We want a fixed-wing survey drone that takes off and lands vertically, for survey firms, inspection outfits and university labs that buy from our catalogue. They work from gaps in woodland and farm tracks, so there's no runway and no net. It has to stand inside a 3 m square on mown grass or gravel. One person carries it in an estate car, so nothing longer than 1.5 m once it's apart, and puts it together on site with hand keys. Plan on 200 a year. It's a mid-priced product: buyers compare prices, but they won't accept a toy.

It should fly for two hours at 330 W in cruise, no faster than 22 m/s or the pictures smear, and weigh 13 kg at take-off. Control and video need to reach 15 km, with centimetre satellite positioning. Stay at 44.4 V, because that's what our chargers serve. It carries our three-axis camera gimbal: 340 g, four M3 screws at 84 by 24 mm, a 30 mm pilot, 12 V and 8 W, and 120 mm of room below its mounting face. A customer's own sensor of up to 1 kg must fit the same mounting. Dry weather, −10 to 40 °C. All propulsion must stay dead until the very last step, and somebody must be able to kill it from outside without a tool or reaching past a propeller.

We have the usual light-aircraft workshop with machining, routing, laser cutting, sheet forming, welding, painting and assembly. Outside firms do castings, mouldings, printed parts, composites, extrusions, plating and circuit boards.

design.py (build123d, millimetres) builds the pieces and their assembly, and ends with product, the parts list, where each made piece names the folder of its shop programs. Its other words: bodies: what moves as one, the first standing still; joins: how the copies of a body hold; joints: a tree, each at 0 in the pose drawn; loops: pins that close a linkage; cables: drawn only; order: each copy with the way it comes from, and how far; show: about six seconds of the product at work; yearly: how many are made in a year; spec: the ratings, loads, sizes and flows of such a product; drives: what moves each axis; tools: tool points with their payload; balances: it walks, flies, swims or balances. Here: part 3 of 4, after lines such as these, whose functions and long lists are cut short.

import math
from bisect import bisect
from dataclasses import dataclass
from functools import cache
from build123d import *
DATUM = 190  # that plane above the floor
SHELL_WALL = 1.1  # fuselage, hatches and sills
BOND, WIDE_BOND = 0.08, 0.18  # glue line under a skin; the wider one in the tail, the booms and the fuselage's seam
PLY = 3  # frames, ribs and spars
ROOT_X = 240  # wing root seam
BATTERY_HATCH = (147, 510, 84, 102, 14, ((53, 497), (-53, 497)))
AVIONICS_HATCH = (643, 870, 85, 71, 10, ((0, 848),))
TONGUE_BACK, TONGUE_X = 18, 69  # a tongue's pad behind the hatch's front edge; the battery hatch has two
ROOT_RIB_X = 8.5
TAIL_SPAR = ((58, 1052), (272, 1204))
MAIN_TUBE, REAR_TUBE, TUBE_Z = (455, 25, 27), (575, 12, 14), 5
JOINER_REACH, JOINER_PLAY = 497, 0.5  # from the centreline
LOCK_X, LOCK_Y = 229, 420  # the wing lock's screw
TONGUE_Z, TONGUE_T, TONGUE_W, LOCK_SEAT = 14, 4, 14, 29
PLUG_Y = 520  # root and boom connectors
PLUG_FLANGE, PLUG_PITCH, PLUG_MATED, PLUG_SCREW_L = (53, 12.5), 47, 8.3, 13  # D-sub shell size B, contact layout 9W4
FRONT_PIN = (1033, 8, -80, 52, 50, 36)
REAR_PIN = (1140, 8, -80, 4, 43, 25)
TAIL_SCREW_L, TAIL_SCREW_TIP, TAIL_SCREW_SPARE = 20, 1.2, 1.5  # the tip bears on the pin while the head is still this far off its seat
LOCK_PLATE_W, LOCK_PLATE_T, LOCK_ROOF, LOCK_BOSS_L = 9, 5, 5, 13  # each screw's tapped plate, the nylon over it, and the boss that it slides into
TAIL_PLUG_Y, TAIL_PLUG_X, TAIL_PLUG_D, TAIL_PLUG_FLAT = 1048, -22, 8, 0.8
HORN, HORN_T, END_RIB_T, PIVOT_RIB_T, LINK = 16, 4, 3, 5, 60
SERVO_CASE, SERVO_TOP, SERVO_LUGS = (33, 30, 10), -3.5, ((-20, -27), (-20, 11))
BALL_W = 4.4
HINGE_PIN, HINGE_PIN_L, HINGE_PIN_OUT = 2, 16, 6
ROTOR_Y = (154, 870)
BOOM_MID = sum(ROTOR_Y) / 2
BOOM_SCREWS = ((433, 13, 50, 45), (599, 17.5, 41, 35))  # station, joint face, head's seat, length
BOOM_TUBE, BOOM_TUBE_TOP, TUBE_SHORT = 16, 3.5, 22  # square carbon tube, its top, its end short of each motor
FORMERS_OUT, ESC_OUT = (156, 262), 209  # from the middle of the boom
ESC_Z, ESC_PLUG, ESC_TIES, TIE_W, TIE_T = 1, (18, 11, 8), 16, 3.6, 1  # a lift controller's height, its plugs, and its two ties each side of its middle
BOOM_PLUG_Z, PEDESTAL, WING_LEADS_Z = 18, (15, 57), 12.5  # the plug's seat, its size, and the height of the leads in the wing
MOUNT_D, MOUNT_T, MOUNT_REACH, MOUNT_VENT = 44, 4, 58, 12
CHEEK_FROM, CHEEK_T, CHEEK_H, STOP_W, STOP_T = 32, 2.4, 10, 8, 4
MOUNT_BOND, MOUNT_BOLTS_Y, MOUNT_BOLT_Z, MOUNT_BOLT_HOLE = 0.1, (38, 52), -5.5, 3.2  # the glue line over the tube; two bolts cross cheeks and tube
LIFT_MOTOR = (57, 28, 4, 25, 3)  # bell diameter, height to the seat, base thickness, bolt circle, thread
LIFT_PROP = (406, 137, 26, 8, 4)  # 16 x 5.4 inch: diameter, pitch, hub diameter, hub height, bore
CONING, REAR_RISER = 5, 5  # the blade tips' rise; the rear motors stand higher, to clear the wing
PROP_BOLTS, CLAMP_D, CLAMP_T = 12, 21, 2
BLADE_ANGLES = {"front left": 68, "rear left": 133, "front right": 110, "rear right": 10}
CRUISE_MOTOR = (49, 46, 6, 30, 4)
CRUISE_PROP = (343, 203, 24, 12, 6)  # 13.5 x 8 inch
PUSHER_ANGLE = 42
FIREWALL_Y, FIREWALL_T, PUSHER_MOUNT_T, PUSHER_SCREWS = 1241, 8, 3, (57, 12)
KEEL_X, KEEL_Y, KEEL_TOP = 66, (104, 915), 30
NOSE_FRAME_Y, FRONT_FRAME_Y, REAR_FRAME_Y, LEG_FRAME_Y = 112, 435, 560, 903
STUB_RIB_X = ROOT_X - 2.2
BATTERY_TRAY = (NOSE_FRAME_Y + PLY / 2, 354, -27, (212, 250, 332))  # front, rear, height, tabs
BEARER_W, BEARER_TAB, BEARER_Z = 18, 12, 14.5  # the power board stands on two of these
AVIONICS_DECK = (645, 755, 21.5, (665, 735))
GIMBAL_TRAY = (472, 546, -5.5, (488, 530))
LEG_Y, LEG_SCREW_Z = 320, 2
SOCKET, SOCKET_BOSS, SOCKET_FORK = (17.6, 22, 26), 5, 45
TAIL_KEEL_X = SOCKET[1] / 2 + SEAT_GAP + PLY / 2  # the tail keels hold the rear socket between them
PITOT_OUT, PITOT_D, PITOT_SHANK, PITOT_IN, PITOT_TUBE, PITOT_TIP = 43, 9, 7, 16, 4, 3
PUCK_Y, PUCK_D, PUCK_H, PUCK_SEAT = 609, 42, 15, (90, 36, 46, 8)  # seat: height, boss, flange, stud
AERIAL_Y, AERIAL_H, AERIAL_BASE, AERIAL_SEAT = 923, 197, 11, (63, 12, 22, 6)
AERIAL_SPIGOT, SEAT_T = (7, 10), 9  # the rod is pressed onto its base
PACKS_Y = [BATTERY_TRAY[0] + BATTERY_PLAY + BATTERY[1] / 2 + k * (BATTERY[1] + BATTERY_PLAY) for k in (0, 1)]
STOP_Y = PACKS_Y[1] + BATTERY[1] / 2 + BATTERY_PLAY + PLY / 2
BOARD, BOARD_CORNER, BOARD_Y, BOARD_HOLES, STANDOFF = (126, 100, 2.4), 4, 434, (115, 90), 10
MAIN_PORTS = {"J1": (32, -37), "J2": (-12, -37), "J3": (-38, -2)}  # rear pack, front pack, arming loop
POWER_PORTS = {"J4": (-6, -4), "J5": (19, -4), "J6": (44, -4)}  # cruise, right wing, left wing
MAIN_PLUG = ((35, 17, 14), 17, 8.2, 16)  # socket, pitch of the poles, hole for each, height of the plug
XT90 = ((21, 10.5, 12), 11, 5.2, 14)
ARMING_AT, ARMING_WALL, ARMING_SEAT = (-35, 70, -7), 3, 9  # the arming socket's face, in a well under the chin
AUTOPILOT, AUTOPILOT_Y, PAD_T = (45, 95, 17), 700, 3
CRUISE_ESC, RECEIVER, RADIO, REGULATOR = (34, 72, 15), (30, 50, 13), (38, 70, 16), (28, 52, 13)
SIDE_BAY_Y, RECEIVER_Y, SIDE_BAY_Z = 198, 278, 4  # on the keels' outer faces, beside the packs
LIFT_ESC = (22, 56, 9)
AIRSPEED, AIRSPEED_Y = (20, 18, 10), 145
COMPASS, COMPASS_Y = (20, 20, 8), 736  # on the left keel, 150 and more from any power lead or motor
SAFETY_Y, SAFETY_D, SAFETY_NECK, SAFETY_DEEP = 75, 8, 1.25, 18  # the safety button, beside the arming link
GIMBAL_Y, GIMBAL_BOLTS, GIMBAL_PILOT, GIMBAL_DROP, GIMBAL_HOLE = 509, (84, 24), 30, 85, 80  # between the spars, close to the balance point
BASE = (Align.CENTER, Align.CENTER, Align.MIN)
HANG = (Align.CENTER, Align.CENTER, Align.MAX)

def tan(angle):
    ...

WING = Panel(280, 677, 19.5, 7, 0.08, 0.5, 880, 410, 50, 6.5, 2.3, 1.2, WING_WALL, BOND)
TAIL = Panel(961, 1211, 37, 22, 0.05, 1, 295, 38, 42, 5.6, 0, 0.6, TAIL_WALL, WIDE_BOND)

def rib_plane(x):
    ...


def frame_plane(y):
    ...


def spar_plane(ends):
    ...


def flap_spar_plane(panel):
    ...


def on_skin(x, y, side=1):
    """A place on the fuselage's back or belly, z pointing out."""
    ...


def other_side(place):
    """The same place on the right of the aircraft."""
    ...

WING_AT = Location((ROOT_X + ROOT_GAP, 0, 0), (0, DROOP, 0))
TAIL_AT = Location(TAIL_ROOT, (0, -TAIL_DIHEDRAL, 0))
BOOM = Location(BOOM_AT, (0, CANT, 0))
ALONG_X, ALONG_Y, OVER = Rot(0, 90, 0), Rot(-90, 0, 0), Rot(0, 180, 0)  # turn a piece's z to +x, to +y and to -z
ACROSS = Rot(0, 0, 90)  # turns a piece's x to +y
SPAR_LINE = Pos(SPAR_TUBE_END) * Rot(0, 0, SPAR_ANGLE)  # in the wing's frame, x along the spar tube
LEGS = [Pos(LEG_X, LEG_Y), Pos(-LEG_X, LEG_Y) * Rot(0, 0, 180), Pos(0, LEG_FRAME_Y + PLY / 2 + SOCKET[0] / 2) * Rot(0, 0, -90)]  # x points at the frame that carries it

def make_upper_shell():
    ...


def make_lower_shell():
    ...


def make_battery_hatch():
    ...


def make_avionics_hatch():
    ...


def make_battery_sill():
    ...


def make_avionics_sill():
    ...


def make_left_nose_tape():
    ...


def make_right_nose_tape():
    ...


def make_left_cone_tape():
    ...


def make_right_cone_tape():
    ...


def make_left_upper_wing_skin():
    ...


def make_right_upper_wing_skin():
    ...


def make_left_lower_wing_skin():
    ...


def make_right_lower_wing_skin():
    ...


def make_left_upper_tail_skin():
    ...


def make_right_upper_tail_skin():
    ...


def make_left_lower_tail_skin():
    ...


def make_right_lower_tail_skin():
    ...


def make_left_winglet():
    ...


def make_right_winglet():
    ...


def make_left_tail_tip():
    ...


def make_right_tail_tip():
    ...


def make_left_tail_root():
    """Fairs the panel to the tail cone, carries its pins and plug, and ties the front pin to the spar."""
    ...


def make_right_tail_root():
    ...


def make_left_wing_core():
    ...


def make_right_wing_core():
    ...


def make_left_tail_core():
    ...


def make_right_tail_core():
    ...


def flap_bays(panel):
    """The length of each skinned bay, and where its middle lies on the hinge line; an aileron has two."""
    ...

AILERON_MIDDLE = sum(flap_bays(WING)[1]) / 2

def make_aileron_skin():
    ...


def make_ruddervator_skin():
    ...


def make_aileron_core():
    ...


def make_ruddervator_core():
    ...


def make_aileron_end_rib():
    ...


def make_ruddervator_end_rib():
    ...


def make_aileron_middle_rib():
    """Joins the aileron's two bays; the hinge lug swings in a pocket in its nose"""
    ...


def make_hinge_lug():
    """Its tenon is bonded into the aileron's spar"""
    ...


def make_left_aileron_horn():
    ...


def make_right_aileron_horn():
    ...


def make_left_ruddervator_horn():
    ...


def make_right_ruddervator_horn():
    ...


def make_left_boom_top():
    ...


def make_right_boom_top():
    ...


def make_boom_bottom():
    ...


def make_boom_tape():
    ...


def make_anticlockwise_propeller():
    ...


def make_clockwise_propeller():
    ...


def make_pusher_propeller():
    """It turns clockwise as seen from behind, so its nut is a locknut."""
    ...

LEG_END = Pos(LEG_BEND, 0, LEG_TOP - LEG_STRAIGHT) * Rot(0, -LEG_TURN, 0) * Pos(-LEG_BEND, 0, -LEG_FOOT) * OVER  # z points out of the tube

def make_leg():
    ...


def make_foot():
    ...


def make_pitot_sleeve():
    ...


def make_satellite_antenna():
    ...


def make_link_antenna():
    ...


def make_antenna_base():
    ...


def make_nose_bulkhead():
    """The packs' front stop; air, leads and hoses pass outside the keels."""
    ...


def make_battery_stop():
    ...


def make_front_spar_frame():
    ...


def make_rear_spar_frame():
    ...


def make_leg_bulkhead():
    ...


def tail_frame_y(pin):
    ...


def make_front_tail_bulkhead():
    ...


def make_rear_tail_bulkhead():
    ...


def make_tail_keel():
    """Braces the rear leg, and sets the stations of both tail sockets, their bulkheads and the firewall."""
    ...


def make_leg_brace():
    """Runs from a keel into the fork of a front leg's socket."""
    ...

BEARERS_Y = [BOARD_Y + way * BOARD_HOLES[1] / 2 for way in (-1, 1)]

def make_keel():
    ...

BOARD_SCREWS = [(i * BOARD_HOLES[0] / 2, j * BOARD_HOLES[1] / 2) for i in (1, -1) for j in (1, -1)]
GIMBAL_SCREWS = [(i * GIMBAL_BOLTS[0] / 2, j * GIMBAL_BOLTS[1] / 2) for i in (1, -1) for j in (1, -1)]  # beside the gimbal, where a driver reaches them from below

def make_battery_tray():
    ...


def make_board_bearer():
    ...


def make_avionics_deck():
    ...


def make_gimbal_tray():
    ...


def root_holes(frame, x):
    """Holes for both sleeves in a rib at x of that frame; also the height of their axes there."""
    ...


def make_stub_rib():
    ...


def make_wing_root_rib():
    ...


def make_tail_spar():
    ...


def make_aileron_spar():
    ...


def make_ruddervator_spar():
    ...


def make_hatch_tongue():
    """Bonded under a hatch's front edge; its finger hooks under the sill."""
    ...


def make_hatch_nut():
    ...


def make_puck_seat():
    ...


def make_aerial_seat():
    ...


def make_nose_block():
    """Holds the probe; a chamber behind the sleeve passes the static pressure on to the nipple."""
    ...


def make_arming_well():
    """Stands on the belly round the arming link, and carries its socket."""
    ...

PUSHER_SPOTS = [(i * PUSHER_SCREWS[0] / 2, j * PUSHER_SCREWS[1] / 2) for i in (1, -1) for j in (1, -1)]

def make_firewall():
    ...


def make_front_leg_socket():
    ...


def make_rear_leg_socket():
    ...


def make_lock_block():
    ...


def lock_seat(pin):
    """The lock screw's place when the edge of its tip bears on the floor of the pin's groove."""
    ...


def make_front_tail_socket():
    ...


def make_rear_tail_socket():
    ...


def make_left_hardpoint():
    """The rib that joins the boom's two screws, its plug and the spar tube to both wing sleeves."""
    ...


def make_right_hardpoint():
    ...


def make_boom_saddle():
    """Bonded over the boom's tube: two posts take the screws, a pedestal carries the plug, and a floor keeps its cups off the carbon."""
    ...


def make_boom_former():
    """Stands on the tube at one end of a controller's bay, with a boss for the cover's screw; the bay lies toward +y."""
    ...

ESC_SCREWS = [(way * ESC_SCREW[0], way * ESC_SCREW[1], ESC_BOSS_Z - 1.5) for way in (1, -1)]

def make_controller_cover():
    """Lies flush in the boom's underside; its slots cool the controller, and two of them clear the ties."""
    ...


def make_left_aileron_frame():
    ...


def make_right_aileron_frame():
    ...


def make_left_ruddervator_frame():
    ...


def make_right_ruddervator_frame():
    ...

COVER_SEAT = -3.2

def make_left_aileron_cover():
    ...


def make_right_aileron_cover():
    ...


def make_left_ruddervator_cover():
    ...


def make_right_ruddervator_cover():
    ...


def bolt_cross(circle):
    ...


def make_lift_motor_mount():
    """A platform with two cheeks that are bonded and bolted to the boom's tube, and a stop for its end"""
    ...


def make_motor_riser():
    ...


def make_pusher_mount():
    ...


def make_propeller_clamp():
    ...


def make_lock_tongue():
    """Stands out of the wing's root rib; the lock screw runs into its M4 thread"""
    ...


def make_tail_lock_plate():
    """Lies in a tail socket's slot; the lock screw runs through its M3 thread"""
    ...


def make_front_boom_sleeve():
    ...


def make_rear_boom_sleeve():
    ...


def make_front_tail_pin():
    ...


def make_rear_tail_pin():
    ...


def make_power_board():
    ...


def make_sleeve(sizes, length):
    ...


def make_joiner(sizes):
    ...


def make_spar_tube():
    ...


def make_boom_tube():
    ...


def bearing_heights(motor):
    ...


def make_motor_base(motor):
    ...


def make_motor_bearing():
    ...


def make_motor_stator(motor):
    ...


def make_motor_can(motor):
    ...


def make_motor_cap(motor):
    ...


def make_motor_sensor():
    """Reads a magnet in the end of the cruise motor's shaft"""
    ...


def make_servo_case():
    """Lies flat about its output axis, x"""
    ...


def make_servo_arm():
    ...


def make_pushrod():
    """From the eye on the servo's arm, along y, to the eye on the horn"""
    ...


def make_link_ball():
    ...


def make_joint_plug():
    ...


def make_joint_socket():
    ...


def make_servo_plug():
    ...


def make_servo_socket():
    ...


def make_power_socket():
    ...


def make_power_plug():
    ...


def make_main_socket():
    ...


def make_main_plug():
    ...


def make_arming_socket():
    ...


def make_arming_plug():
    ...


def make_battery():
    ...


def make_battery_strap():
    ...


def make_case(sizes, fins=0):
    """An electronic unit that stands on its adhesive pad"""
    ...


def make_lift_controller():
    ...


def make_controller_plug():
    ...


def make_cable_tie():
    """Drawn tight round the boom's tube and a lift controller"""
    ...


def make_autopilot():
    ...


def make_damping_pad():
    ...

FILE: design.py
def make_safety_button():
    with BuildPart() as button:
        with BuildSketch(Plane.XZ):
            Polygon((0, -13), (5.5, -13), (5.5, -SAFETY_NECK), (SAFETY_D / 2, -SAFETY_NECK), (SAFETY_D / 2, 5), (2.5, 5), (2.5, 8), (0, 8), align=None)
        revolve(axis=Axis.Z)
        with Locations((0, 0, -SAFETY_DEEP)):
            Box(6, 0.6, SAFETY_DEEP, align=BASE)  # solder tags
    return button.part


PITOT_TUBE_L = PITOT_TIP + PITOT_OUT + PITOT_IN + 28


def make_pitot_tube():
    with BuildPart() as tube:
        Cylinder(PITOT_TUBE / 2, PITOT_TUBE_L, align=HANG)
        chamfer(tube.edges().sort_by(Axis.Z)[-1], 0.8)
        Hole(0.8)
    return tube.part


# The gimbal hangs from z = 0 and looks toward -y

def make_gimbal_plate():
    with BuildPart() as plate:
        with BuildSketch():
            Circle(37)
            RectangleRounded(GIMBAL_BOLTS[0] + 10, GIMBAL_BOLTS[1] + 10, 5)
        extrude(amount=-4)
        Cylinder(GIMBAL_PILOT / 2, 2, align=BASE)
        chamfer(plate.edges().sort_by(Axis.Z)[-1], 0.5)
        Hole(12)
        with Locations(*GIMBAL_SCREWS):
            Hole(1.7)
    return plate.part


def make_gimbal_damper():
    with BuildPart() as ball:
        Sphere(6.5)
        Cylinder(7, 9, mode=Mode.INTERSECT)
    return ball.part


def make_gimbal_base():
    with BuildPart() as base:
        with BuildSketch(Plane.XZ):
            Polygon((0, -13), (35, -13), (35, -16), (27, -16), (25, -30), (17, -31), (17, -38), (5.05, -38), (5.05, -30), (0, -30), align=None)  # controller and yaw motor
        revolve(axis=Axis.Z)
    return base.part


def make_gimbal_yaw_arm():
    with BuildPart() as arm:
        with BuildSketch(Plane.YZ):
            with BuildLine():
                FilletPolyline((0, -43), (41, -43), (41, -GIMBAL_DROP), radius=18)
            trace(line_width=7)
        extrude(amount=9, both=True)
        with Locations((0, 0, -38.3)):
            Cylinder(17, 9, align=HANG)  # yaw rotor
            Cylinder(5, 8, align=BASE)
        with Locations(Pos(0, 34, -GIMBAL_DROP) * ALONG_Y):
            Cylinder(15, 12, align=BASE)  # roll motor
            Cylinder(4.05, 8, align=BASE, mode=Mode.SUBTRACT)
    return arm.part


def make_gimbal_roll_arm():
    with BuildPart() as arm:
        with BuildSketch():
            with BuildLine():
                FilletPolyline((0, 30), (32, 30), (32, 0), radius=12)
            trace(line_width=6)
        extrude(amount=8, both=True)
        with Locations(Pos(0, 33.7) * ALONG_Y):
            Cylinder(15, 7.5, align=HANG)  # roll rotor
            Cylinder(4, 8, align=BASE)
        with Locations(Pos(26) * ALONG_X):
            Cylinder(14, 10, align=BASE)  # pitch motor
            Cylinder(4.05, 7, align=BASE, mode=Mode.SUBTRACT)
    return arm.part


def make_gimbal_camera():
    with BuildPart() as camera:
        Box(44, 38, 36)
        fillet(camera.edges(), 7)
        with Locations(Pos(0, -30) * ALONG_Y):
            Cylinder(13, 14, align=BASE)  # lens barrel
            Cylinder(10.5, 2, align=BASE, mode=Mode.SUBTRACT)
        with Locations(Pos(25.7) * ALONG_X):
            Cylinder(14, 8, align=HANG)  # pitch rotor
            Cylinder(4, 7, align=BASE)
    return camera.part


def make_gimbal_lens():
    with BuildPart() as lens:
        Cylinder(10.5, 1, align=BASE)
    return lens.part


# ---------------------------------------------------------------- Standard parts

HEADS = {"ISO4762": {2: (3.8, 2), 3: (5.5, 3), 4: (7, 4), 5: (8.5, 5)}, "ISO7380": {3: (5.7, 1.65), 4: (7.6, 2.2)}, "TAPPING": {2.2: (4.2, 1.83), 2.9: (5.5, 2.41)}}
NUTS = {"ISO4032 M3": (3, 5.5, 2.4), "ISO10511 M3": (3, 5.5, 4), "ISO4035 M6": (6, 10, 3), "ISO4035 M8": (8, 13, 4), "ISO7040 M6": (6, 10, 7)}
WASHER_T = 1.6


@cache
def make_screw(kind, d, length):
    head, high = HEADS[kind][d]
    with BuildPart() as screw:
        Cylinder(head / 2, high, align=BASE)
        chamfer(screw.edges().sort_by(Axis.Z)[-1], high * (0.1 if kind == "ISO4762" else 0.5))
        Cylinder(d / 2, length, align=HANG)
        chamfer(screw.edges().sort_by(Axis.Z)[0], d * 0.12)
        with BuildSketch(Plane.XY.offset(high)):
            RegularPolygon(d * (0.4 if kind == "ISO4762" else 0.32), 6, major_radius=False)
        extrude(amount=-high * 0.55, mode=Mode.SUBTRACT)
    return screw.part


def hexagon(thread, flats, high):
    with BuildPart() as nut:
        with BuildSketch():
            RegularPolygon(flats / 2, 6, major_radius=False)
            Circle(thread / 2, mode=Mode.SUBTRACT)
        extrude(amount=high)
    return nut.part


def make_nut(name):
    return hexagon(*NUTS[name])


def make_standoff():
    with BuildPart() as standoff:
        Cylinder(0.59 * 5.5, STANDOFF, align=BASE)
        chamfer(standoff.edges().filter_by(GeomType.CIRCLE), 0.08 * 5.5)
        with BuildSketch():
            RegularPolygon(5.5 / 2, 6, major_radius=False, rotation=30)
        extrude(amount=STANDOFF, mode=Mode.INTERSECT)
        Hole(1.5)
    return standoff.part


def make_washer():
    with BuildPart() as washer:
        Cylinder(6, WASHER_T, align=BASE)
        Hole(3.2)
    return washer.part


def make_insert(d, length):
    with BuildPart() as insert:
        Cylinder(d / 2 + 0.5, length, align=HANG)
        Hole(d / 2)
    return insert.part


def make_hinge_pin():
    with BuildPart() as pin:
        Cylinder(HINGE_PIN / 2, HINGE_PIN_L, align=BASE)
        chamfer(pin.edges().filter_by(GeomType.CIRCLE), 0.2)
    return pin.part


# ---------------------------------------------------------------- Places

BODY, ROUND = Pos(0, 0, DATUM), Rot(0, 0, 180)


def pair(*places, turn=Pos()):
    """Places on the left of the body frame, then their mirror images, in which the same piece may be turned to fit."""
    return [BODY * place for place in places] + [BODY * other_side(place) * turn for place in places]


def within(frames, *places):
    return [frame * place for frame in frames for place in places]


def placed(part, places):
    return [place * part for place in places]


def in_wings(plane):
    return pair(WING_AT * plane.location, turn=OVER)


def in_tails(plane):
    return pair(TAIL_AT * plane.location, turn=OVER)


def flap_middles(frame, panel):
    return [frame * panel.hinge * panel.flap_lean * Pos(x) for x in flap_bays(panel)[1]]


def flap_halves(frame, panel):
    return pair(*within(flap_middles(frame, panel), Pos(), OVER))


def flap_ends(frame, panel):
    return pair(frame * panel.hinge * panel.flap_lean * Pos(panel.flap_length) * OVER, turn=OVER)


WINGS, TAILS, BOOMS = pair(WING_AT), pair(TAIL_AT), pair(BOOM)
LEFT_HINGES = [WING_AT * WING.hinge, TAIL_AT * TAIL.hinge]
HINGES = pair(*LEFT_HINGES)  # left aileron, left ruddervator, right aileron, right ruddervator
BALLS = within(LEFT_HINGES, *[Pos(HORN_T + BALL_W / 2, y, -HORN) * ALONG_X for y in (-LINK, 0)])
HINGE_PINS = [hinge * Pos(x) * ALONG_X for hinge, panel in zip(LEFT_HINGES, (WING, TAIL)) for x in (-HINGE_PIN_OUT, panel.flap_length + HINGE_PIN_OUT - HINGE_PIN_L)]
MIDDLE_HINGE = LEFT_HINGES[0] * Pos(AILERON_MIDDLE)

LEFT_PODS = [BOOM * Pos(0, ROTOR_Y[0]), BOOM * Pos(0, ROTOR_Y[1]) * ROUND]  # y points at the boom's middle
MOTOR_Z = BOOM_TUBE_TOP + MOUNT_BOND + MOUNT_T
MOUNTS = within(pair(*LEFT_PODS), Pos(0, 0, BOOM_TUBE_TOP + MOUNT_BOND))  # front left, rear left, front right, rear right
MOTORS = [mount * Pos(0, 0, MOUNT_T + REAR_RISER * (k % 2)) for k, mount in enumerate(MOUNTS)]
MOTOR_SCREWS = [Pos(spot) * OVER for spot in bolt_cross(LIFT_MOTOR[3])]
ROTORS = [motor * Rot(0, 0, angle) for motor, angle in zip(MOTORS, BLADE_ANGLES.values())]
HUBS = within(ROTORS, Pos(0, 0, LIFT_MOTOR[1]))
MOUNT_BOLTS = [Pos(BOOM_TUBE / 2 + 0.1 + CHEEK_T, y, MOUNT_BOLT_Z) * ALONG_X for y in MOUNT_BOLTS_Y]
ESC_Y = BOOM_MID - ESC_OUT - ROTOR_Y[0]
CONTROLLERS = pair(*within(LEFT_PODS, Pos(-BOOM_TUBE / 2, ESC_Y, ESC_Z) * Rot(0, -90, 0)))
ESC_PORTS = [turn * Pos(0, LIFT_ESC[1] / 2, LIFT_ESC[2] / 2) for turn in (Pos(), ROUND)]
ESC_BAYS = within(BOOMS, *[Pos(0, BOOM_MID + way * ESC_OUT) for way in (-1, 1)])
PUSHER = BODY * Pos(0, FIREWALL_Y + PUSHER_MOUNT_T) * ALONG_Y * ROUND
PUSHER_ROTOR = PUSHER * Rot(0, 0, PUSHER_ANGLE)
PUSHER_HUB = PUSHER_ROTOR * Pos(0, 0, CRUISE_MOTOR[1] + CRUISE_PROP[3])

ROOT_SOCKET = Pos(STUB_RIB_X + PLY / 2, PLUG_Y, TUBE_Z) * ALONG_X * ACROSS
ROOT_PLUG = WING_AT * Pos(ROOT_RIB_X - PLY / 2, PLUG_Y, root_holes(WING_AT, ROOT_RIB_X)[1]) * ALONG_X * ACROSS * OVER
BOOM_PLUG = BOOM * Pos(0, PLUG_Y, BOOM_PLUG_Z) * ACROSS
BOOM_SOCKET = BOOM_PLUG * Pos(0, 0, PLUG_MATED) * OVER
EARS = [Pos(side * PLUG_PITCH / 2, 0, 1) for side in (1, -1)]
TAIL_PLUG = TAIL_AT * Pos(TAIL_PLUG_X, TAIL_PLUG_Y) * ALONG_X
SLEEVE_L, WING_SLEEVE_L = 2 * (ROOT_X - 0.5), 252

HATCH_SCREWS = [BODY * on_skin(*spot) for hatch in (BATTERY_HATCH, AVIONICS_HATCH) for spot in hatch[5]]
HATCH_NUTS = within(HATCH_SCREWS, Pos(0, 0, -2 * SHELL_WALL - BOND - WIDE_BOND))
TONGUES = [BODY * on_skin(x, hatch[0] + TONGUE_BACK) for x, hatch in ((TONGUE_X, BATTERY_HATCH), (-TONGUE_X, BATTERY_HATCH), (0, AVIONICS_HATCH))]
LEG_SOCKETS = within([BODY], *LEGS)
LEG_POSTS = [*LEG_SOCKETS[:2], LEG_SOCKETS[2] * ROUND]  # the feet point outward and aft
TAIL_LOCKS = pair(lock_seat(FRONT_PIN)) + pair(lock_seat(REAR_PIN))
SAFETY = BODY * on_skin(0, SAFETY_Y, -1)
FIREWALL_HOLES = [BODY * Pos(x, FIREWALL_Y, z) * ALONG_Y for x, z in PUSHER_SPOTS]

TRAY_Z, POWER_Z, DECK_Z = (z + PLY / 2 for z in (BATTERY_TRAY[2], BEARER_Z, AVIONICS_DECK[2]))
SIDE_BAYS = pair(Pos(KEEL_X + PLY / 2, SIDE_BAY_Y, SIDE_BAY_Z) * ALONG_X)
BOARD_Z = POWER_Z + STANDOFF + BOARD[2]
BOARD_POSTS = [BODY * Pos(x, BOARD_Y + y, POWER_Z) for x, y in BOARD_SCREWS]
MAIN_SOCKETS = [BODY * Pos(x, BOARD_Y + y, BOARD_Z) * ROUND for x, y in MAIN_PORTS.values()]
POWER_SOCKETS = [BODY * Pos(x, BOARD_Y + y, BOARD_Z) for x, y in POWER_PORTS.values()]
ARMING = BODY * Pos(ARMING_AT) * ACROSS * OVER  # the socket's face, z pointing out
GIMBAL = BODY * Pos(0, GIMBAL_Y, GIMBAL_TRAY[2] - PLY / 2)
CAMERA = GIMBAL * Pos(0, 0, -GIMBAL_DROP)


if __name__ == "__main__":
    assembly = Compound(children=[
        BODY * make_upper_shell(),  # Upper shell-1
        BODY * make_lower_shell(),  # Lower shell-1
        BODY * make_left_nose_tape(),  # Left nose tape-1
        BODY * make_right_nose_tape(),  # Right nose tape-1
        BODY * make_left_cone_tape(),  # Left cone tape-1
        BODY * make_right_cone_tape(),  # Right cone tape-1
        BODY * make_battery_hatch(),  # Battery hatch-1
        BODY * make_avionics_hatch(),  # Avionics hatch-1
        BODY * make_battery_sill(),  # Battery sill-1
        BODY * make_avionics_sill(),  # Avionics sill-1
        *placed(make_hatch_tongue(), TONGUES),  # Hatch tongue
        *placed(make_hatch_nut(), HATCH_NUTS),  # Hatch nut
        *placed(make_insert(3, 5), HATCH_NUTS),  # Hatch insert
        *placed(make_screw("ISO7380", 3, 8), HATCH_SCREWS),  # Hatch screw
        *placed(make_keel(), pair(rib_plane(KEEL_X).location, turn=OVER)),  # Keel
        *placed(make_tail_keel(), pair(rib_plane(TAIL_KEEL_X).location, turn=OVER)),  # Tail keel
        *placed(make_stub_rib(), pair(rib_plane(STUB_RIB_X).location, turn=OVER)),  # Stub rib
        BODY * frame_plane(NOSE_FRAME_Y).location * make_nose_bulkhead(),  # Nose bulkhead-1
        BODY * frame_plane(FRONT_FRAME_Y).location * make_front_spar_frame(),  # Front spar frame-1
        BODY * frame_plane(REAR_FRAME_Y).location * make_rear_spar_frame(),  # Rear spar frame-1
        BODY * frame_plane(LEG_FRAME_Y).location * make_leg_bulkhead(),  # Leg bulkhead-1
        BODY * frame_plane(tail_frame_y(FRONT_PIN)).location * make_front_tail_bulkhead(),  # Front tail bulkhead-1
        BODY * frame_plane(tail_frame_y(REAR_PIN)).location * make_rear_tail_bulkhead(),  # Rear tail bulkhead-1
        BODY * Pos(0, 0, BATTERY_TRAY[2]) * make_battery_tray(),  # Battery tray-1
        BODY * frame_plane(STOP_Y).location * make_battery_stop(),  # Battery stop-1
        *placed(make_board_bearer(), [BODY * Pos(0, y, BEARER_Z) for y in BEARERS_Y]),  # Board bearer
        BODY * Pos(0, 0, AVIONICS_DECK[2]) * make_avionics_deck(),  # Avionics deck-1
        BODY * Pos(0, 0, GIMBAL_TRAY[2]) * make_gimbal_tray(),  # Gimbal tray-1
        BODY * Pos(-SLEEVE_L / 2, MAIN_TUBE[0], TUBE_Z) * ALONG_X * make_sleeve(MAIN_TUBE, SLEEVE_L),  # Main centre sleeve-1
        BODY * Pos(-SLEEVE_L / 2, REAR_TUBE[0], TUBE_Z) * ALONG_X * make_sleeve(REAR_TUBE, SLEEVE_L),  # Rear centre sleeve-1

        BODY * Pos(-JOINER_REACH, MAIN_TUBE[0], TUBE_Z) * ALONG_X * make_joiner(MAIN_TUBE),  # Main joiner-1
        BODY * Pos(-JOINER_REACH, REAR_TUBE[0], TUBE_Z) * ALONG_X * make_joiner(REAR_TUBE),  # Rear joiner-1
        *placed(make_lock_block(), pair(Pos(LOCK_X, LOCK_Y))),  # Lock block
        *placed(make_screw("ISO4762", 4, 20), pair(Pos(LOCK_X, LOCK_Y, LOCK_SEAT))),  # Wing lock screw
        *placed(make_leg_brace(), pair(frame_plane(LEG_Y).location, turn=OVER)),  # Leg brace
        *placed(make_front_leg_socket(), LEG_SOCKETS[:2]),  # Front leg socket
        LEG_SOCKETS[2] * make_rear_leg_socket(),  # Rear leg socket-1
        *placed(make_insert(3, 5), within(LEG_SOCKETS, Pos(-SOCKET[0] / 2 - SOCKET_BOSS, 0, LEG_SCREW_Z) * Rot(0, -90, 0))),  # Leg insert
        *placed(make_screw("ISO4762", 3, 25), within(LEG_SOCKETS, Pos(SOCKET[0] / 2 + PLY, 0, LEG_SCREW_Z) * ALONG_X)),  # Leg screw
        *placed(make_leg(), LEG_POSTS),  # Leg
        *placed(make_foot(), within(LEG_POSTS, LEG_END)),  # Foot
        BODY * make_nose_block(),  # Nose block-1
        BODY * ALONG_Y * OVER * make_pitot_sleeve(),  # Pitot sleeve-1
        BODY * Pos(0, -PITOT_OUT - PITOT_TIP) * ALONG_Y * OVER * make_pitot_tube(),  # Pitot tube-1
        BODY * make_puck_seat(),  # Puck seat-1
        BODY * Pos(0, PUCK_Y, PUCK_SEAT[0]) * make_satellite_antenna(),  # Satellite antenna-1
        BODY * Pos(0, PUCK_Y, PUCK_SEAT[0] - SEAT_T) * OVER * make_nut("ISO4035 M8"),  # Puck nut-1
        BODY * make_aerial_seat(),  # Aerial seat-1
        BODY * Pos(0, AERIAL_Y, AERIAL_SEAT[0]) * make_link_antenna(),  # Link antenna-1
        BODY * Pos(0, AERIAL_Y, AERIAL_SEAT[0]) * make_antenna_base(),  # Antenna base-1
        BODY * Pos(0, AERIAL_Y, AERIAL_SEAT[0] - SEAT_T) * OVER * make_nut("ISO4035 M6"),  # Aerial nut-1
        BODY * make_front_tail_socket(),  # Front tail socket-1
        BODY * make_rear_tail_socket(),  # Rear tail socket-1
        *placed(make_tail_lock_plate(), within(TAIL_LOCKS, Pos(0, 0, -TAIL_SCREW_SPARE - LOCK_ROOF))),  # Tail lock plate
        *placed(make_screw("ISO4762", 3, TAIL_SCREW_L), TAIL_LOCKS),  # Tail lock screw

        BODY * make_firewall(),  # Firewall-1
        *placed(make_insert(3, 5), FIREWALL_HOLES),  # Firewall insert
        *placed(make_screw("ISO4762", 3, 8), within(FIREWALL_HOLES, Pos(0, 0, PUSHER_MOUNT_T))),  # Firewall screw
        PUSHER * Pos(0, 0, -PUSHER_MOUNT_T / 2) * make_pusher_mount(),  # Pusher mount-1
        *placed(make_screw("ISO7380", 4, 8), [PUSHER * Pos(x, y, -PUSHER_MOUNT_T) * OVER for x, y in bolt_cross(CRUISE_MOTOR[3])]),  # Cruise motor screw
        PUSHER * make_motor_base(CRUISE_MOTOR),  # Cruise motor base-1
        PUSHER * make_motor_stator(CRUISE_MOTOR),  # Cruise motor stator-1
        PUSHER * make_motor_sensor(),  # Cruise motor sensor-1
        *placed(make_motor_bearing(), [PUSHER * Pos(0, 0, z) for z in bearing_heights(CRUISE_MOTOR)]),  # Cruise motor bearing
        PUSHER_ROTOR * make_motor_can(CRUISE_MOTOR),  # Cruise motor can-1
        PUSHER_ROTOR * make_motor_cap(CRUISE_MOTOR),  # Cruise motor cap-1
        PUSHER_HUB * OVER * make_pusher_propeller(),  # Pusher propeller-1
        PUSHER_HUB * make_washer(),  # Pusher washer-1
        PUSHER_HUB * Pos(0, 0, WASHER_T) * make_nut("ISO7040 M6"),  # Pusher nut-1

        WINGS[0] * make_left_upper_wing_skin(),  # Left upper wing skin-1
        WINGS[0] * make_left_lower_wing_skin(),  # Left lower wing skin-1
        WINGS[1] * make_right_upper_wing_skin(),  # Right upper wing skin-1
        WINGS[1] * make_right_lower_wing_skin(),  # Right lower wing skin-1
        WINGS[0] * make_left_winglet(),  # Left winglet-1
        WINGS[1] * make_right_winglet(),  # Right winglet-1
        WINGS[0] * make_left_hardpoint(),  # Left hardpoint-1
        WINGS[1] * make_right_hardpoint(),  # Right hardpoint-1
        *placed(make_front_boom_sleeve(), within(BOOMS, Pos(0, BOOM_SCREWS[0][0], BOOM_SCREWS[0][2]))),  # Front boom sleeve
        *placed(make_rear_boom_sleeve(), within(BOOMS, Pos(0, BOOM_SCREWS[1][0], BOOM_SCREWS[1][2]))),  # Rear boom sleeve
        *placed(make_wing_root_rib(), in_wings(rib_plane(ROOT_RIB_X))),  # Wing root rib
        WINGS[0] * make_left_wing_core(),  # Left wing core-1
        WINGS[1] * make_right_wing_core(),  # Right wing core-1
        *placed(make_spar_tube(), pair(WING_AT * SPAR_LINE * ALONG_X)),  # Spar tube
        *placed(make_aileron_spar(), in_wings(flap_spar_plane(WING))),  # Aileron spar
        *placed(make_sleeve(MAIN_TUBE, WING_SLEEVE_L), pair(Pos(JOINER_REACH + JOINER_PLAY - WING_SLEEVE_L, MAIN_TUBE[0], TUBE_Z) * ALONG_X)),  # Main wing sleeve
        *placed(make_sleeve(REAR_TUBE, WING_SLEEVE_L), pair(Pos(JOINER_REACH + JOINER_PLAY - WING_SLEEVE_L, REAR_TUBE[0], TUBE_Z) * ALONG_X)),  # Rear wing sleeve
        *placed(make_lock_tongue(), pair(Pos(LOCK_X, LOCK_Y, TONGUE_Z), turn=ROUND)),  # Lock tongue
        *placed(make_joint_socket(), pair(ROOT_SOCKET, BOOM_SOCKET)),  # Joint socket
        *placed(make_joint_plug(), pair(ROOT_PLUG, BOOM_PLUG)),  # Joint plug
        *placed(make_screw("ISO7380", 3, 8), within(pair(ROOT_SOCKET, ROOT_PLUG), *EARS)),  # Root plug screw
        *placed(make_nut("ISO4032 M3"), within(pair(ROOT_SOCKET, ROOT_PLUG), *[ear * Pos(0, 0, -1 - PLY) * OVER * ACROSS for ear in EARS])),  # Root plug nut
        *placed(make_screw("TAPPING", 2.9, PLUG_SCREW_L), within(pair(BOOM_SOCKET, BOOM_PLUG), *EARS)),  # Boom plug screw

        TAILS[0] * make_left_upper_tail_skin(),  # Left upper tail skin-1
        TAILS[0] * make_left_lower_tail_skin(),  # Left lower tail skin-1
        TAILS[1] * make_right_upper_tail_skin(),  # Right upper tail skin-1
        TAILS[1] * make_right_lower_tail_skin(),  # Right lower tail skin-1
        TAILS[0] * make_left_tail_root(),  # Left tail root-1
        TAILS[1] * make_right_tail_root(),  # Right tail root-1
        TAILS[0] * make_left_tail_tip(),  # Left tail tip-1
        TAILS[1] * make_right_tail_tip(),  # Right tail tip-1
        TAILS[0] * make_left_tail_core(),  # Left tail core-1
        TAILS[1] * make_right_tail_core(),  # Right tail core-1
        *placed(make_tail_spar(), in_tails(spar_plane(TAIL_SPAR))),  # Tail spar
        *placed(make_ruddervator_spar(), in_tails(flap_spar_plane(TAIL))),  # Ruddervator spar
        *placed(make_front_tail_pin(), pair(TAIL_AT * Pos(FRONT_PIN[2], FRONT_PIN[0]) * ALONG_X)),  # Front tail pin
        *placed(make_rear_tail_pin(), pair(TAIL_AT * Pos(REAR_PIN[2], REAR_PIN[0]) * ALONG_X)),  # Rear tail pin
        *placed(make_servo_plug(), pair(TAIL_PLUG)),  # Servo plug
        *placed(make_servo_socket(), pair(TAIL_PLUG)),  # Servo socket

        *placed(make_aileron_skin(), flap_halves(WING_AT, WING)),  # Aileron skin
        *placed(make_ruddervator_skin(), flap_halves(TAIL_AT, TAIL)),  # Ruddervator skin
        *placed(make_aileron_core(), pair(*flap_middles(WING_AT, WING))),  # Aileron core
        *placed(make_ruddervator_core(), pair(*flap_middles(TAIL_AT, TAIL))),  # Ruddervator core
        *placed(make_aileron_middle_rib(), pair(MIDDLE_HINGE * WING.flap_lean, turn=OVER)),  # Aileron middle rib
        *placed(make_hinge_lug(), pair(MIDDLE_HINGE)),  # Hinge lug
        *placed(make_aileron_end_rib(), flap_ends(WING_AT, WING)),  # Aileron end rib
        *placed(make_ruddervator_end_rib(), flap_ends(TAIL_AT, TAIL)),  # Ruddervator end rib
        HINGES[0] * make_left_aileron_horn(),  # Left aileron horn-1
        HINGES[1] * make_left_ruddervator_horn(),  # Left ruddervator horn-1
        HINGES[2] * make_right_aileron_horn(),  # Right aileron horn-1
        HINGES[3] * make_right_ruddervator_horn(),  # Right ruddervator horn-1
        HINGES[0] * make_left_aileron_frame(),  # Left aileron frame-1
        HINGES[1] * make_left_ruddervator_frame(),  # Left ruddervator frame-1
        HINGES[2] * make_right_aileron_frame(),  # Right aileron frame-1
        HINGES[3] * make_right_ruddervator_frame(),  # Right ruddervator frame-1
        HINGES[0] * make_left_aileron_cover(),  # Left aileron cover-1
        HINGES[1] * make_left_ruddervator_cover(),  # Left ruddervator cover-1
        HINGES[2] * make_right_aileron_cover(),  # Right aileron cover-1
        HINGES[3] * make_right_ruddervator_cover(),  # Right ruddervator cover-1
        *placed(make_hinge_pin(), pair(*HINGE_PINS) + pair(MIDDLE_HINGE * Pos(-HINGE_PIN_L / 2) * ALONG_X)),  # Hinge pin
        *placed(make_insert(2, 3), pair(*within(LEFT_HINGES, Pos(HORN_T, 0, -HORN) * ALONG_X))),  # Horn insert
        *placed(make_servo_case(), pair(*within(LEFT_HINGES, Pos(0, -LINK)), turn=OVER)),  # Servo case
        *placed(make_servo_arm(), pair(*within(LEFT_HINGES, Pos(0, -LINK)), turn=ROUND)),  # Servo arm
        *placed(make_screw("TAPPING", 2.2, 9.5), pair(*within(LEFT_HINGES, *[Pos(x, y - LINK, COVER_SEAT) * OVER for x, y in SERVO_LUGS]))),  # Servo screw
        *placed(make_pushrod(), pair(*within(LEFT_HINGES, Pos(HORN_T + BALL_W / 2, -LINK, -HORN)))),  # Pushrod
        *placed(make_link_ball(), pair(*BALLS)),  # Link ball
        *placed(make_screw("ISO4762", 2, 8), pair(*within(BALLS, Pos(0, 0, BALL_W / 2)))),  # Link screw

        BOOMS[0] * make_left_boom_top(),  # Left boom top-1
        BOOMS[1] * make_right_boom_top(),  # Right boom top-1
        *placed(make_boom_bottom(), BOOMS),  # Boom bottom
        *placed(make_boom_tape(), within(within(BOOMS, Pos(0, BOOM_MID)), Pos(), ROUND)),  # Boom tape
        *placed(make_boom_tube(), within(BOOMS, Pos(0, BOOM_MID, BOOM_TUBE_TOP - BOOM_TUBE / 2) * ALONG_Y)),  # Boom tube
        *placed(make_boom_former(), within(ESC_BAYS, *[turn * Pos(0, FORMERS_OUT[0] - ESC_OUT) for turn in (Pos(), ROUND)])),  # Boom former
        *placed(make_boom_saddle(), BOOMS),  # Boom saddle
        *placed(make_insert(5, 8), within(BOOMS, *[Pos(0, y, face) for y, face, _, _ in BOOM_SCREWS])),  # Boom insert
        *placed(make_screw("ISO4762", 5, BOOM_SCREWS[0][3]), within(BOOMS, Pos(0, BOOM_SCREWS[0][0], BOOM_SCREWS[0][2]))),  # Front boom screw
        *placed(make_screw("ISO4762", 5, BOOM_SCREWS[1][3]), within(BOOMS, Pos(0, BOOM_SCREWS[1][0], BOOM_SCREWS[1][2]))),  # Rear boom screw
        *placed(make_lift_controller(), CONTROLLERS),  # Lift controller
        *placed(make_controller_plug(), within(CONTROLLERS, *ESC_PORTS)),  # Controller plug
        *placed(make_cable_tie(), pair(*within(LEFT_PODS, *[Pos(0, ESC_Y + way * ESC_TIES) for way in (-1, 1)]), turn=ROUND)),  # Cable tie
        *placed(make_controller_cover(), ESC_BAYS),  # Controller cover
        *placed(make_screw("TAPPING", 2.2, 6.5), within(ESC_BAYS, *[Pos(spot) * OVER for spot in ESC_SCREWS])),  # Cover screw
        *placed(make_lift_motor_mount(), MOUNTS),  # Lift motor mount
        *placed(make_screw("ISO4762", 3, 30), within(MOUNTS, *MOUNT_BOLTS)),  # Mount bolt
        *placed(make_nut("ISO10511 M3"), within(MOUNTS, *[bolt * OVER * Pos(0, 0, 2 * bolt.position.X) for bolt in MOUNT_BOLTS])),  # Mount nut
        *placed(make_motor_riser(), within(MOTORS[1::2], Pos(0, 0, -REAR_RISER / 2))),  # Motor riser
        *placed(make_screw("ISO4762", 3, 8), within(MOUNTS[::2], *MOTOR_SCREWS)),  # Front motor screw
        *placed(make_screw("ISO4762", 3, 12), within(MOUNTS[1::2], *MOTOR_SCREWS)),  # Rear motor screw
        *placed(make_motor_base(LIFT_MOTOR), MOTORS),  # Lift motor base
        *placed(make_motor_stator(LIFT_MOTOR), MOTORS),  # Lift motor stator
        *placed(make_motor_bearing(), within(MOTORS, *[Pos(0, 0, z) for z in bearing_heights(LIFT_MOTOR)])),  # Lift motor bearing
        *placed(make_motor_can(LIFT_MOTOR), ROTORS),  # Lift motor can
        *placed(make_motor_cap(LIFT_MOTOR), ROTORS),  # Lift motor cap
        *placed(make_clockwise_propeller(), [HUBS[0], HUBS[3]]),  # Clockwise propeller
        *placed(make_anticlockwise_propeller(), [HUBS[1], HUBS[2]]),  # Anticlockwise propeller
        *placed(make_propeller_clamp(), within(HUBS, Pos(0, 0, LIFT_PROP[3] + CLAMP_T / 2))),  # Propeller clamp
        *placed(make_screw("ISO7380", 3, 14), within(HUBS, *[Pos(0, way * PROP_BOLTS / 2, LIFT_PROP[3] + CLAMP_T) for way in (1, -1)])),  # Propeller screw

        *placed(make_battery(), [BODY * Pos(0, y, TRAY_Z) for y in PACKS_Y]),  # Battery
        *placed(make_battery_strap(), [BODY * Pos(0, y, TRAY_Z) for y in PACKS_Y]),  # Battery strap
        BODY * Pos(0, BOARD_Y, POWER_Z + STANDOFF) * make_power_board(),  # Power board-1
        *placed(make_standoff(), BOARD_POSTS),  # Standoff
        *placed(make_screw("ISO7380", 3, 6), within(BOARD_POSTS, Pos(0, 0, -PLY) * OVER, Pos(0, 0, STANDOFF + BOARD[2]))),  # Board screw
        *placed(make_main_socket(), MAIN_SOCKETS),  # Main socket
        *placed(make_main_plug(), within(MAIN_SOCKETS, Pos(0, 0, MAIN_PLUG[0][2]))),  # Main plug
        *placed(make_power_socket(), POWER_SOCKETS),  # Power socket
        *placed(make_power_plug(), within(POWER_SOCKETS, Pos(0, 0, XT90[0][2]))),  # Power plug
        BODY * make_arming_well(),  # Arming well-1
        ARMING * Pos(0, 0, -MAIN_PLUG[0][2]) * make_arming_socket(),  # Arming socket-1
        ARMING * make_arming_plug(),  # Arming plug-1
        BODY * Pos(0, AUTOPILOT_Y, DECK_Z) * make_damping_pad(),  # Damping pad-1
        BODY * Pos(0, AUTOPILOT_Y, DECK_Z + PAD_T) * make_autopilot(),  # Autopilot-1
        SIDE_BAYS[1] * make_case(CRUISE_ESC, fins=8),  # Cruise controller-1
        Pos(0, RECEIVER_Y - SIDE_BAY_Y) * SIDE_BAYS[0] * make_case(RECEIVER),  # Satellite receiver-1
        SIDE_BAYS[0] * make_case(RADIO, fins=6),  # Radio-1
        Pos(0, RECEIVER_Y - SIDE_BAY_Y) * SIDE_BAYS[1] * make_case(REGULATOR, fins=5),  # Servo regulator-1
        Pos(0, AIRSPEED_Y - SIDE_BAY_Y) * SIDE_BAYS[0] * make_case(AIRSPEED),  # Airspeed sensor-1
        Pos(0, COMPASS_Y - SIDE_BAY_Y) * SIDE_BAYS[0] * make_case(COMPASS),  # Compass-1
        SAFETY * make_safety_button(),  # Safety button-1
        SAFETY * make_nut("ISO4035 M8"),  # Button nut-1

        GIMBAL * make_gimbal_plate(),  # Gimbal plate-1
        *placed(make_screw("ISO4762", 3, 10), [GIMBAL * Pos(x, y, -4) * OVER for x, y in GIMBAL_SCREWS]),  # Gimbal screw
        *placed(make_nut("ISO4032 M3"), [GIMBAL * Pos(x, y, PLY) for x, y in GIMBAL_SCREWS]),  # Gimbal nut
        *placed(make_gimbal_damper(), [GIMBAL * Pos(x, y, -8.5) for x, y in bolt_cross(54)]),  # Gimbal damper
        GIMBAL * make_gimbal_base(),  # Gimbal base-1
        GIMBAL * make_gimbal_yaw_arm(),  # Gimbal yaw arm-1
        CAMERA * make_gimbal_roll_arm(),  # Gimbal roll arm-1
        CAMERA * make_gimbal_camera(),  # Gimbal camera-1
        CAMERA * Pos(0, -29) * ALONG_Y * make_gimbal_lens(),  # Gimbal lens-1
    ])


# ---------------------------------------------------------------- The product

PAINT, SIDES = "#d6d9df paint", ("Left", "Right")
SURFACES = [(side, kind) for side in SIDES for kind in ("aileron", "ruddervator")]
OUTWARD, UP, DOWN, AFT, FORWARD = (1, -1), [0, 0, 1], [0, 0, -1], [0, 1, 0], [0, -1, 0]


def point(place, x=0, y=0, z=0):
    return [round(v, 3) for v in (place * Pos(x, y, z)).position]


def way(place, x=0, y=0, z=0):
    return [round(v, 5) for v in (place * Pos(x, y, z)).position - place.position]


def copies(name, k=0, count=1):
    """The copies that belong to the k-th wing, boom, motor or control surface."""
    return [f"{name}-{k * count + n + 1}" for n in range(count)]


def each(names, k=0):
    return [f"{name}-{k + 1}" for name in names]


def both(*names):
    return [f"{side} {name}" for name in names for side in SIDES]


def made(material, finish, *names):
    return {name: {"folder": name.lower().replace(" ", "_"), "material": material, "finish": finish} for name in names}


def standard(size, *names, **more):
    return {name: {"bought": size, **more} for name in names}


def bought(what, material, finish, grams, **more):
    return {"bought": what, "material": material, "finish": finish, "grams": grams, **more}


def thread(d, start, end, male=False):
    return {"male": male, "d": d, "pitch": {2: 0.4, 3: 0.5, 4: 0.7, 6: 1, 8: 1.25}[d], "from": list(start), "to": list(end)}


def motor_parts(kind, what, sizes, grams, shaft):
    _, _, base, circle, screw = sizes
    return {
        f"{kind} motor base": bought(what, "aluminium 6061-T6", "black anodised aluminium", grams[0], threads=[thread(screw, (x, y, 0), (x, y, base)) for x, y in bolt_cross(circle)]),
        f"{kind} motor stator": bought(what, "copper", "copper", grams[1]),
        f"{kind} motor bearing": bought(what, "bearing steel 100Cr6", "steel", 2.7),
        f"{kind} motor can": bought(what, "mild steel S235", "black paint", grams[2]),
        f"{kind} motor cap": bought(what, "aluminium 7075-T6", "aluminium", grams[3], threads=shaft)}


SERVO = "digital wing servo 10 mm, 7.4 V, 0.9 N m, metal gears 300:1, ball-raced output, position sensor"
PUSHER_MOTOR = "outrunner motor 4120, 230 rpm/V, 12S, 45 A peak, 12 slots, 14 poles, with magnetic position sensor"
ROD_ANTENNA = "rod antenna 2.4 GHz, 197 long, on a metal base with M6 stud"
MAIN_RATING = "two 8 mm contacts, 150 A, 250 A for a minute"
BALL_LINK = "M2 pushrod with two ball links, 60 between centres"
CAMERA_UNIT = "three-axis gimbal with 4K low-light camera, 12 V 8 W, direct-drive motors with encoders, wired through hollow shafts"
PIECES = {
    **made("PC", PAINT, "Upper shell", "Lower shell", "Battery hatch", "Avionics hatch", "Battery sill", "Avionics sill", "Aileron skin", "Ruddervator skin", "Boom bottom",
           *both("upper wing skin", "lower wing skin", "upper tail skin", "lower tail skin", "boom top")),
    **made("plywood", "birch", "Keel", "Tail keel", "Stub rib", "Nose bulkhead", "Front spar frame", "Rear spar frame", "Leg bulkhead", "Front tail bulkhead", "Rear tail bulkhead",
           "Battery tray", "Battery stop", "Board bearer", "Avionics deck", "Gimbal tray", "Leg brace", "Wing root rib", "Aileron spar", "Tail spar", "Ruddervator spar"),
    **made("foam", "white foam", "Aileron core", "Ruddervator core", *both("wing core", "tail core")),
    **made("PA12", PAINT, "Aileron end rib", "Aileron middle rib", "Ruddervator end rib", "Puck seat", "Aerial seat", "Controller cover",
           *both("winglet", "tail tip", "tail root", "aileron horn", "ruddervator horn", "aileron cover", "ruddervator cover")),
    **made("PA12", "light grey plastic", "Hatch tongue", "Hatch nut", "Hinge lug", "Nose block", "Arming well", "Firewall", "Front leg socket", "Rear leg socket", "Lock block", "Front tail socket", "Rear tail socket", "Boom saddle", "Boom former",
           *both("hardpoint", "aileron frame", "ruddervator frame")),
    **made("aluminium 6061-T6", "aluminium", "Motor riser", "Pusher mount", "Lock tongue", "Tail lock plate", "Front boom sleeve", "Rear boom sleeve", "Pitot sleeve"),
    **made("aluminium 6061-T6", "black anodised aluminium", "Lift motor mount", "Propeller clamp"),
    **made("aluminium 7075-T6", "aluminium", "Front tail pin", "Rear tail pin"),
    **made("aluminium 6061-T6", "#9a9ca2 paint", "Leg"),
    **made("FR4", "green", "Power board"),

    "Main joiner": bought("carbon tube 25 x 22, 994 long", "carbon fibre", "black plastic", 170),
    "Rear joiner": bought("carbon tube 12 x 9, 994 long", "carbon fibre", "black plastic", 76),
    "Main centre sleeve": bought("carbon tube 27 x 25.1, 479 long", "carbon fibre", "black plastic", 58),
    "Rear centre sleeve": bought("carbon tube 14 x 12.3, 479 long", "carbon fibre", "black plastic", 26),
    "Main wing sleeve": bought("carbon tube 27 x 25.1, 252 long", "carbon fibre", "black plastic", 30),
    "Rear wing sleeve": bought("carbon tube 14 x 12.3, 252 long", "carbon fibre", "black plastic", 14),
    "Spar tube": bought("carbon tube 16 x 14, 930 long", "carbon fibre", "black plastic", 68),
    "Boom tube": bought("square carbon tube 16 x 16 x 1, 672 long", "carbon fibre", "black plastic", 62),
    **{name: bought("woven glass tape 25 wide, laid in epoxy", "fabric", "white fabric", grams) for place, grams in (("nose", 3.5), ("cone", 5)) for name in both(f"{place} tape")},
    "Boom tape": bought("woven glass tape 10 wide, laid in epoxy", "fabric", "white fabric", 2.1),
    "Foot": bought("ball-ended plug for tube 12 x 1.5", "rubber", "grey rubber", 2.8),

    **motor_parts("Lift", "outrunner motor 5008, 260 rpm/V, 12S, 36 A peak, 12 slots, 14 poles", LIFT_MOTOR, (26, 108, 58, 26),
                  [thread(3, (0, y, LIFT_MOTOR[1]), (0, y, LIFT_MOTOR[1] - 4.6)) for y in (PROP_BOLTS / 2, -PROP_BOLTS / 2)]),
    **motor_parts("Cruise", PUSHER_MOTOR, CRUISE_MOTOR, (34, 145, 85, 35),
                  [thread(6, (0, 0, CRUISE_MOTOR[1] + CRUISE_PROP[3] - 2), (0, 0, CRUISE_MOTOR[1] + CRUISE_PROP[3] + 11), male=True)]),
    "Cruise motor sensor": bought(PUSHER_MOTOR, "ABS", "black plastic", 2),
    "Clockwise propeller": bought("carbon propeller 16 x 5.4 inch, clockwise", "carbon fibre", "black plastic", 28),
    "Anticlockwise propeller": bought("carbon propeller 16 x 5.4 inch, anticlockwise", "carbon fibre", "black plastic", 28),
    "Pusher propeller": bought("propeller 13.5 x 8 inch, 6 mm bore", "PA6-GF30", "black plastic", 34),
    "Lift controller": bought("brushless motor controller 60 A, 12S, sensorless, with active brake", "aluminium 6061-T6", "black anodised aluminium", 36),
    "Cruise controller": bought("brushless motor controller 115 A, 12S, with active brake, and propeller parking by the motor's sensor", "aluminium 6061-T6", "black anodised aluminium", 88),
    "Controller plug": bought("keyed plug, 3 poles, 60 A", "PA6", "yellow plastic", 3.5),
    "Cable tie": bought("cable tie 3.6 x 140, nylon, 180 N", "PA6", "black plastic", 0.5, flexible=True),
    "Servo regulator": bought("step-down regulator 12S to 7.4 V, 10 A, 20 A peak", "aluminium 6061-T6", "black anodised aluminium", 36),
    "Servo case": bought(SERVO, "aluminium 6061-T6", "black anodised aluminium", 26),
    "Servo arm": bought(SERVO, "aluminium 6061-T6", "aluminium", 2.5, threads=[thread(2, (HORN_T, 0, -HORN), (HORN_T - 3.5, 0, -HORN))]),
    "Pushrod": bought(BALL_LINK, "stainless steel 304", "steel", 2.2),
    "Link ball": bought(BALL_LINK, "brass", "brass", 0.3),

    "Battery": bought("lithium-ion pack 6S5P of 45 A cells, 22.2 V 22 Ah, 225 A, with 250 A 70 V fuse at its plus terminal, balancer, thermistor, and protection in its charge lead", "PC", "dark grey plastic", 2510),
    "Battery strap": bought("hook-and-loop battery strap 20 wide", "fabric", "black fabric", 9, flexible=True),
    "Main socket": bought(f"board socket, upright, {MAIN_RATING}", "PA6", "black plastic", 20),
    "Main plug": bought(f"cable plug, {MAIN_RATING}", "PA6", "black plastic", 22),
    "Arming socket": bought(f"panel socket, {MAIN_RATING}", "PA6", "black plastic", 23),
    "Power socket": bought("XT90 board socket, upright, 90 A", "PA6", "yellow plastic", 7),
    "Power plug": bought("XT90 cable plug, 90 A", "PA6", "yellow plastic", 8),
    "Arming plug": bought(f"anti-spark arming link, {MAIN_RATING}", "PA6", "red plastic", 30),
    "Joint socket": bought("D-sub 9W4 socket, shell size B, four 40 A and five signal contacts", "brass", "nickel", 18),
    "Joint plug": bought("D-sub 9W4 plug, shell size B, four 40 A and five signal contacts", "brass", "nickel", 15),
    "Servo plug": bought("keyed round plug with a flat, 3 poles, 4 A", "PA6", "black plastic", 2),
    "Servo socket": bought("keyed round socket with a flat and a flange, 3 poles, 4 A", "PA6", "black plastic", 1.5),
    "Autopilot": bought("autopilot on its carrier, 5 V 2.5 A, with inertial sensors, barometer and 14 outputs on a 10 A servo rail", "ABS", "dark grey plastic", 75),
    "Damping pad": bought("self-adhesive damping foam, 3 thick", "foam", "black foam", 2),
    "Satellite receiver": bought("RTK satellite receiver, 5 V 0.2 A", "ABS", "black plastic", 24),
    "Satellite antenna": bought("multiband satellite antenna, 42 across, M8 stud", "ABS", "black plastic", 28, threads=[thread(PUCK_SEAT[3], (0, 0, 0), (0, 0, -SEAT_T - 7), male=True)]),
    "Radio": bought("control and video radio, 15 km, 12 V 8 W", "aluminium 6061-T6", "black anodised aluminium", 74),
    "Link antenna": bought(ROD_ANTENNA, "ABS", "black plastic", 13),
    "Antenna base": bought(ROD_ANTENNA, "brass", "nickel", 7, threads=[thread(AERIAL_SEAT[3], (0, 0, 0), (0, 0, -SEAT_T - 6), male=True)]),
    "Compass": bought("three-axis magnetic compass, 5 V", "ABS", "black plastic", 6),
    "Airspeed sensor": bought("differential pressure sensor 1 psi, 5 V", "ABS", "black plastic", 5),
    "Pitot tube": bought("pitot tube 4 x 90", "aluminium 6061-T6", "aluminium", 2.6),
    "Gimbal plate": bought(CAMERA_UNIT, "aluminium 6061-T6", "black anodised aluminium", 46),
    "Gimbal damper": bought(CAMERA_UNIT, "silicone", "grey rubber", 1.2),
    "Gimbal base": bought(CAMERA_UNIT, "aluminium 6061-T6", "dark grey paint", 85),
    "Gimbal yaw arm": bought(CAMERA_UNIT, "aluminium 6061-T6", "dark grey paint", 58),
    "Gimbal roll arm": bought(CAMERA_UNIT, "aluminium 6061-T6", "dark grey paint", 42),
    "Gimbal camera": bought(CAMERA_UNIT, "aluminium 6061-T6", "dark grey paint", 105),
    "Gimbal lens": bought(CAMERA_UNIT, "glass", "clear", 1),

    "Standoff": bought("hexagon standoff M3 x 10, female-female, 5.5 across flats, brass", "brass", "brass", 1.76, threads=[thread(3, (0, 0, z), (0, 0, STANDOFF / 2)) for z in (0, STANDOFF)]),
    "Safety button": bought("safety push button with lamp, 5 V, M8 bush", "ABS", "red plastic", 4, threads=[thread(SAFETY_D, (0, 0, -SAFETY_NECK), (0, 0, 5), male=True)]),
    **standard("INSERT M2x3", "Horn insert"),
    **standard("INSERT M3x5", "Hatch insert", "Leg insert", "Firewall insert"),
    **standard("INSERT M5x8", "Boom insert"),
    **standard("ISO2338 2x16", "Hinge pin"),
    **standard("ISO4762 M2x8", "Link screw"),
    **standard("ISO4762 M3x8", "Firewall screw", "Front motor screw"),
    **standard("ISO4762 M3x10", "Gimbal screw"),
    **standard("ISO4762 M3x12", "Rear motor screw"),
    **standard("ISO4762 M3x20", "Tail lock screw"),
    **standard("ISO4762 M3x25", "Leg screw"),
    **standard("ISO4762 M3x30", "Mount bolt"),
    **standard("ISO4762 M4x20", "Wing lock screw"),
    **standard("ISO4762 M5x45", "Front boom screw", finish="blackened steel"),
    **standard("ISO4762 M5x35", "Rear boom screw", finish="blackened steel"),
    **standard("ISO7380 M3x6", "Board screw"),
    **standard("ISO7380 M3x8", "Hatch screw", "Root plug screw"),
    **standard("ISO7380 M3x14", "Propeller screw"),
    **standard("ISO7380 M4x8", "Cruise motor screw"),
    **standard("TAPPING 2.2x6.5", "Cover screw"),
    **standard("TAPPING 2.2x9.5", "Servo screw"),
    **standard("TAPPING 2.9x13", "Boom plug screw"),
    **standard("ISO4032 M3", "Root plug nut", "Gimbal nut"),
    **standard("ISO10511 M3", "Mount nut"),
    **standard("ISO4035 M6", "Aerial nut"),
    **standard("ISO4035 M8", "Puck nut", "Button nut"),
    **standard("ISO7089 M6", "Pusher washer"),
    **standard("ISO7040 M6", "Pusher nut"),
}

BODIES = {"airframe": ["Lower shell-1"]}
JOINS, JOINTS, LOOPS, DRIVES, ORDER, CABLES = [], [], [], [], [], []


def join(how, these, those):
    JOINS.extend([a, b, how] for a in these for b in those)


def hinge(name, on, carried, at, axis, **more):
    BODIES[name] = carried
    JOINTS.append({"name": name, "type": "hinge", "on": on, "moves": name, "at": at, "axis": axis, **more})


def drive(name, stator, rotor, rated, peak, speed):
    DRIVES.append({"joint": name, "by": [stator, rotor], "rated": rated, "peak": peak, "speed": speed})


def put(names, start=None, travel=None, **more):
    return {"put": names, **({"from": start, "travel": travel} if start else {}), **more}


def group(name, *steps):
    ORDER.append({"group": name, "steps": list(steps)})
    return ["@" + name]


def cable(d, colour, *corners):
    """Straight runs between the corners, with bends of a little over three diameters' radius."""
    corners = [Vector(*corner) for corner in corners]
    ways = [(b - a).normalized() for a, b in zip(corners, corners[1:])]
    points = [(corners[0], ways[0])]
    for corner, before, after in zip(corners[1:], ways, ways[1:]):
        reach = 3.3 * d * tan(before.get_angle(after) / 2) + 0.5
        points += [(corner - before * reach, before), (corner + after * reach, after)]
    points.append((corners[-1], ways[-1]))
    CABLES.append({"d": d, "finish": f"{colour} rubber", "through": [["airframe", [round(v, 2) for v in at], [round(v, 4) for v in to]] for at, to in points]})


def servo_lead(across, *corners):
    """Minus, plus and signal side by side."""
    for k, colour in ((-1, "brown"), (0, "red"), (1, "orange")):
        cable(1.2, colour, *[Vector(*corner) + Vector(*across) * 1.4 * k for corner in corners])


def inside(frame, *spots, side=1):
    return [point(frame, side * x, y, z) for x, y, z in spots]
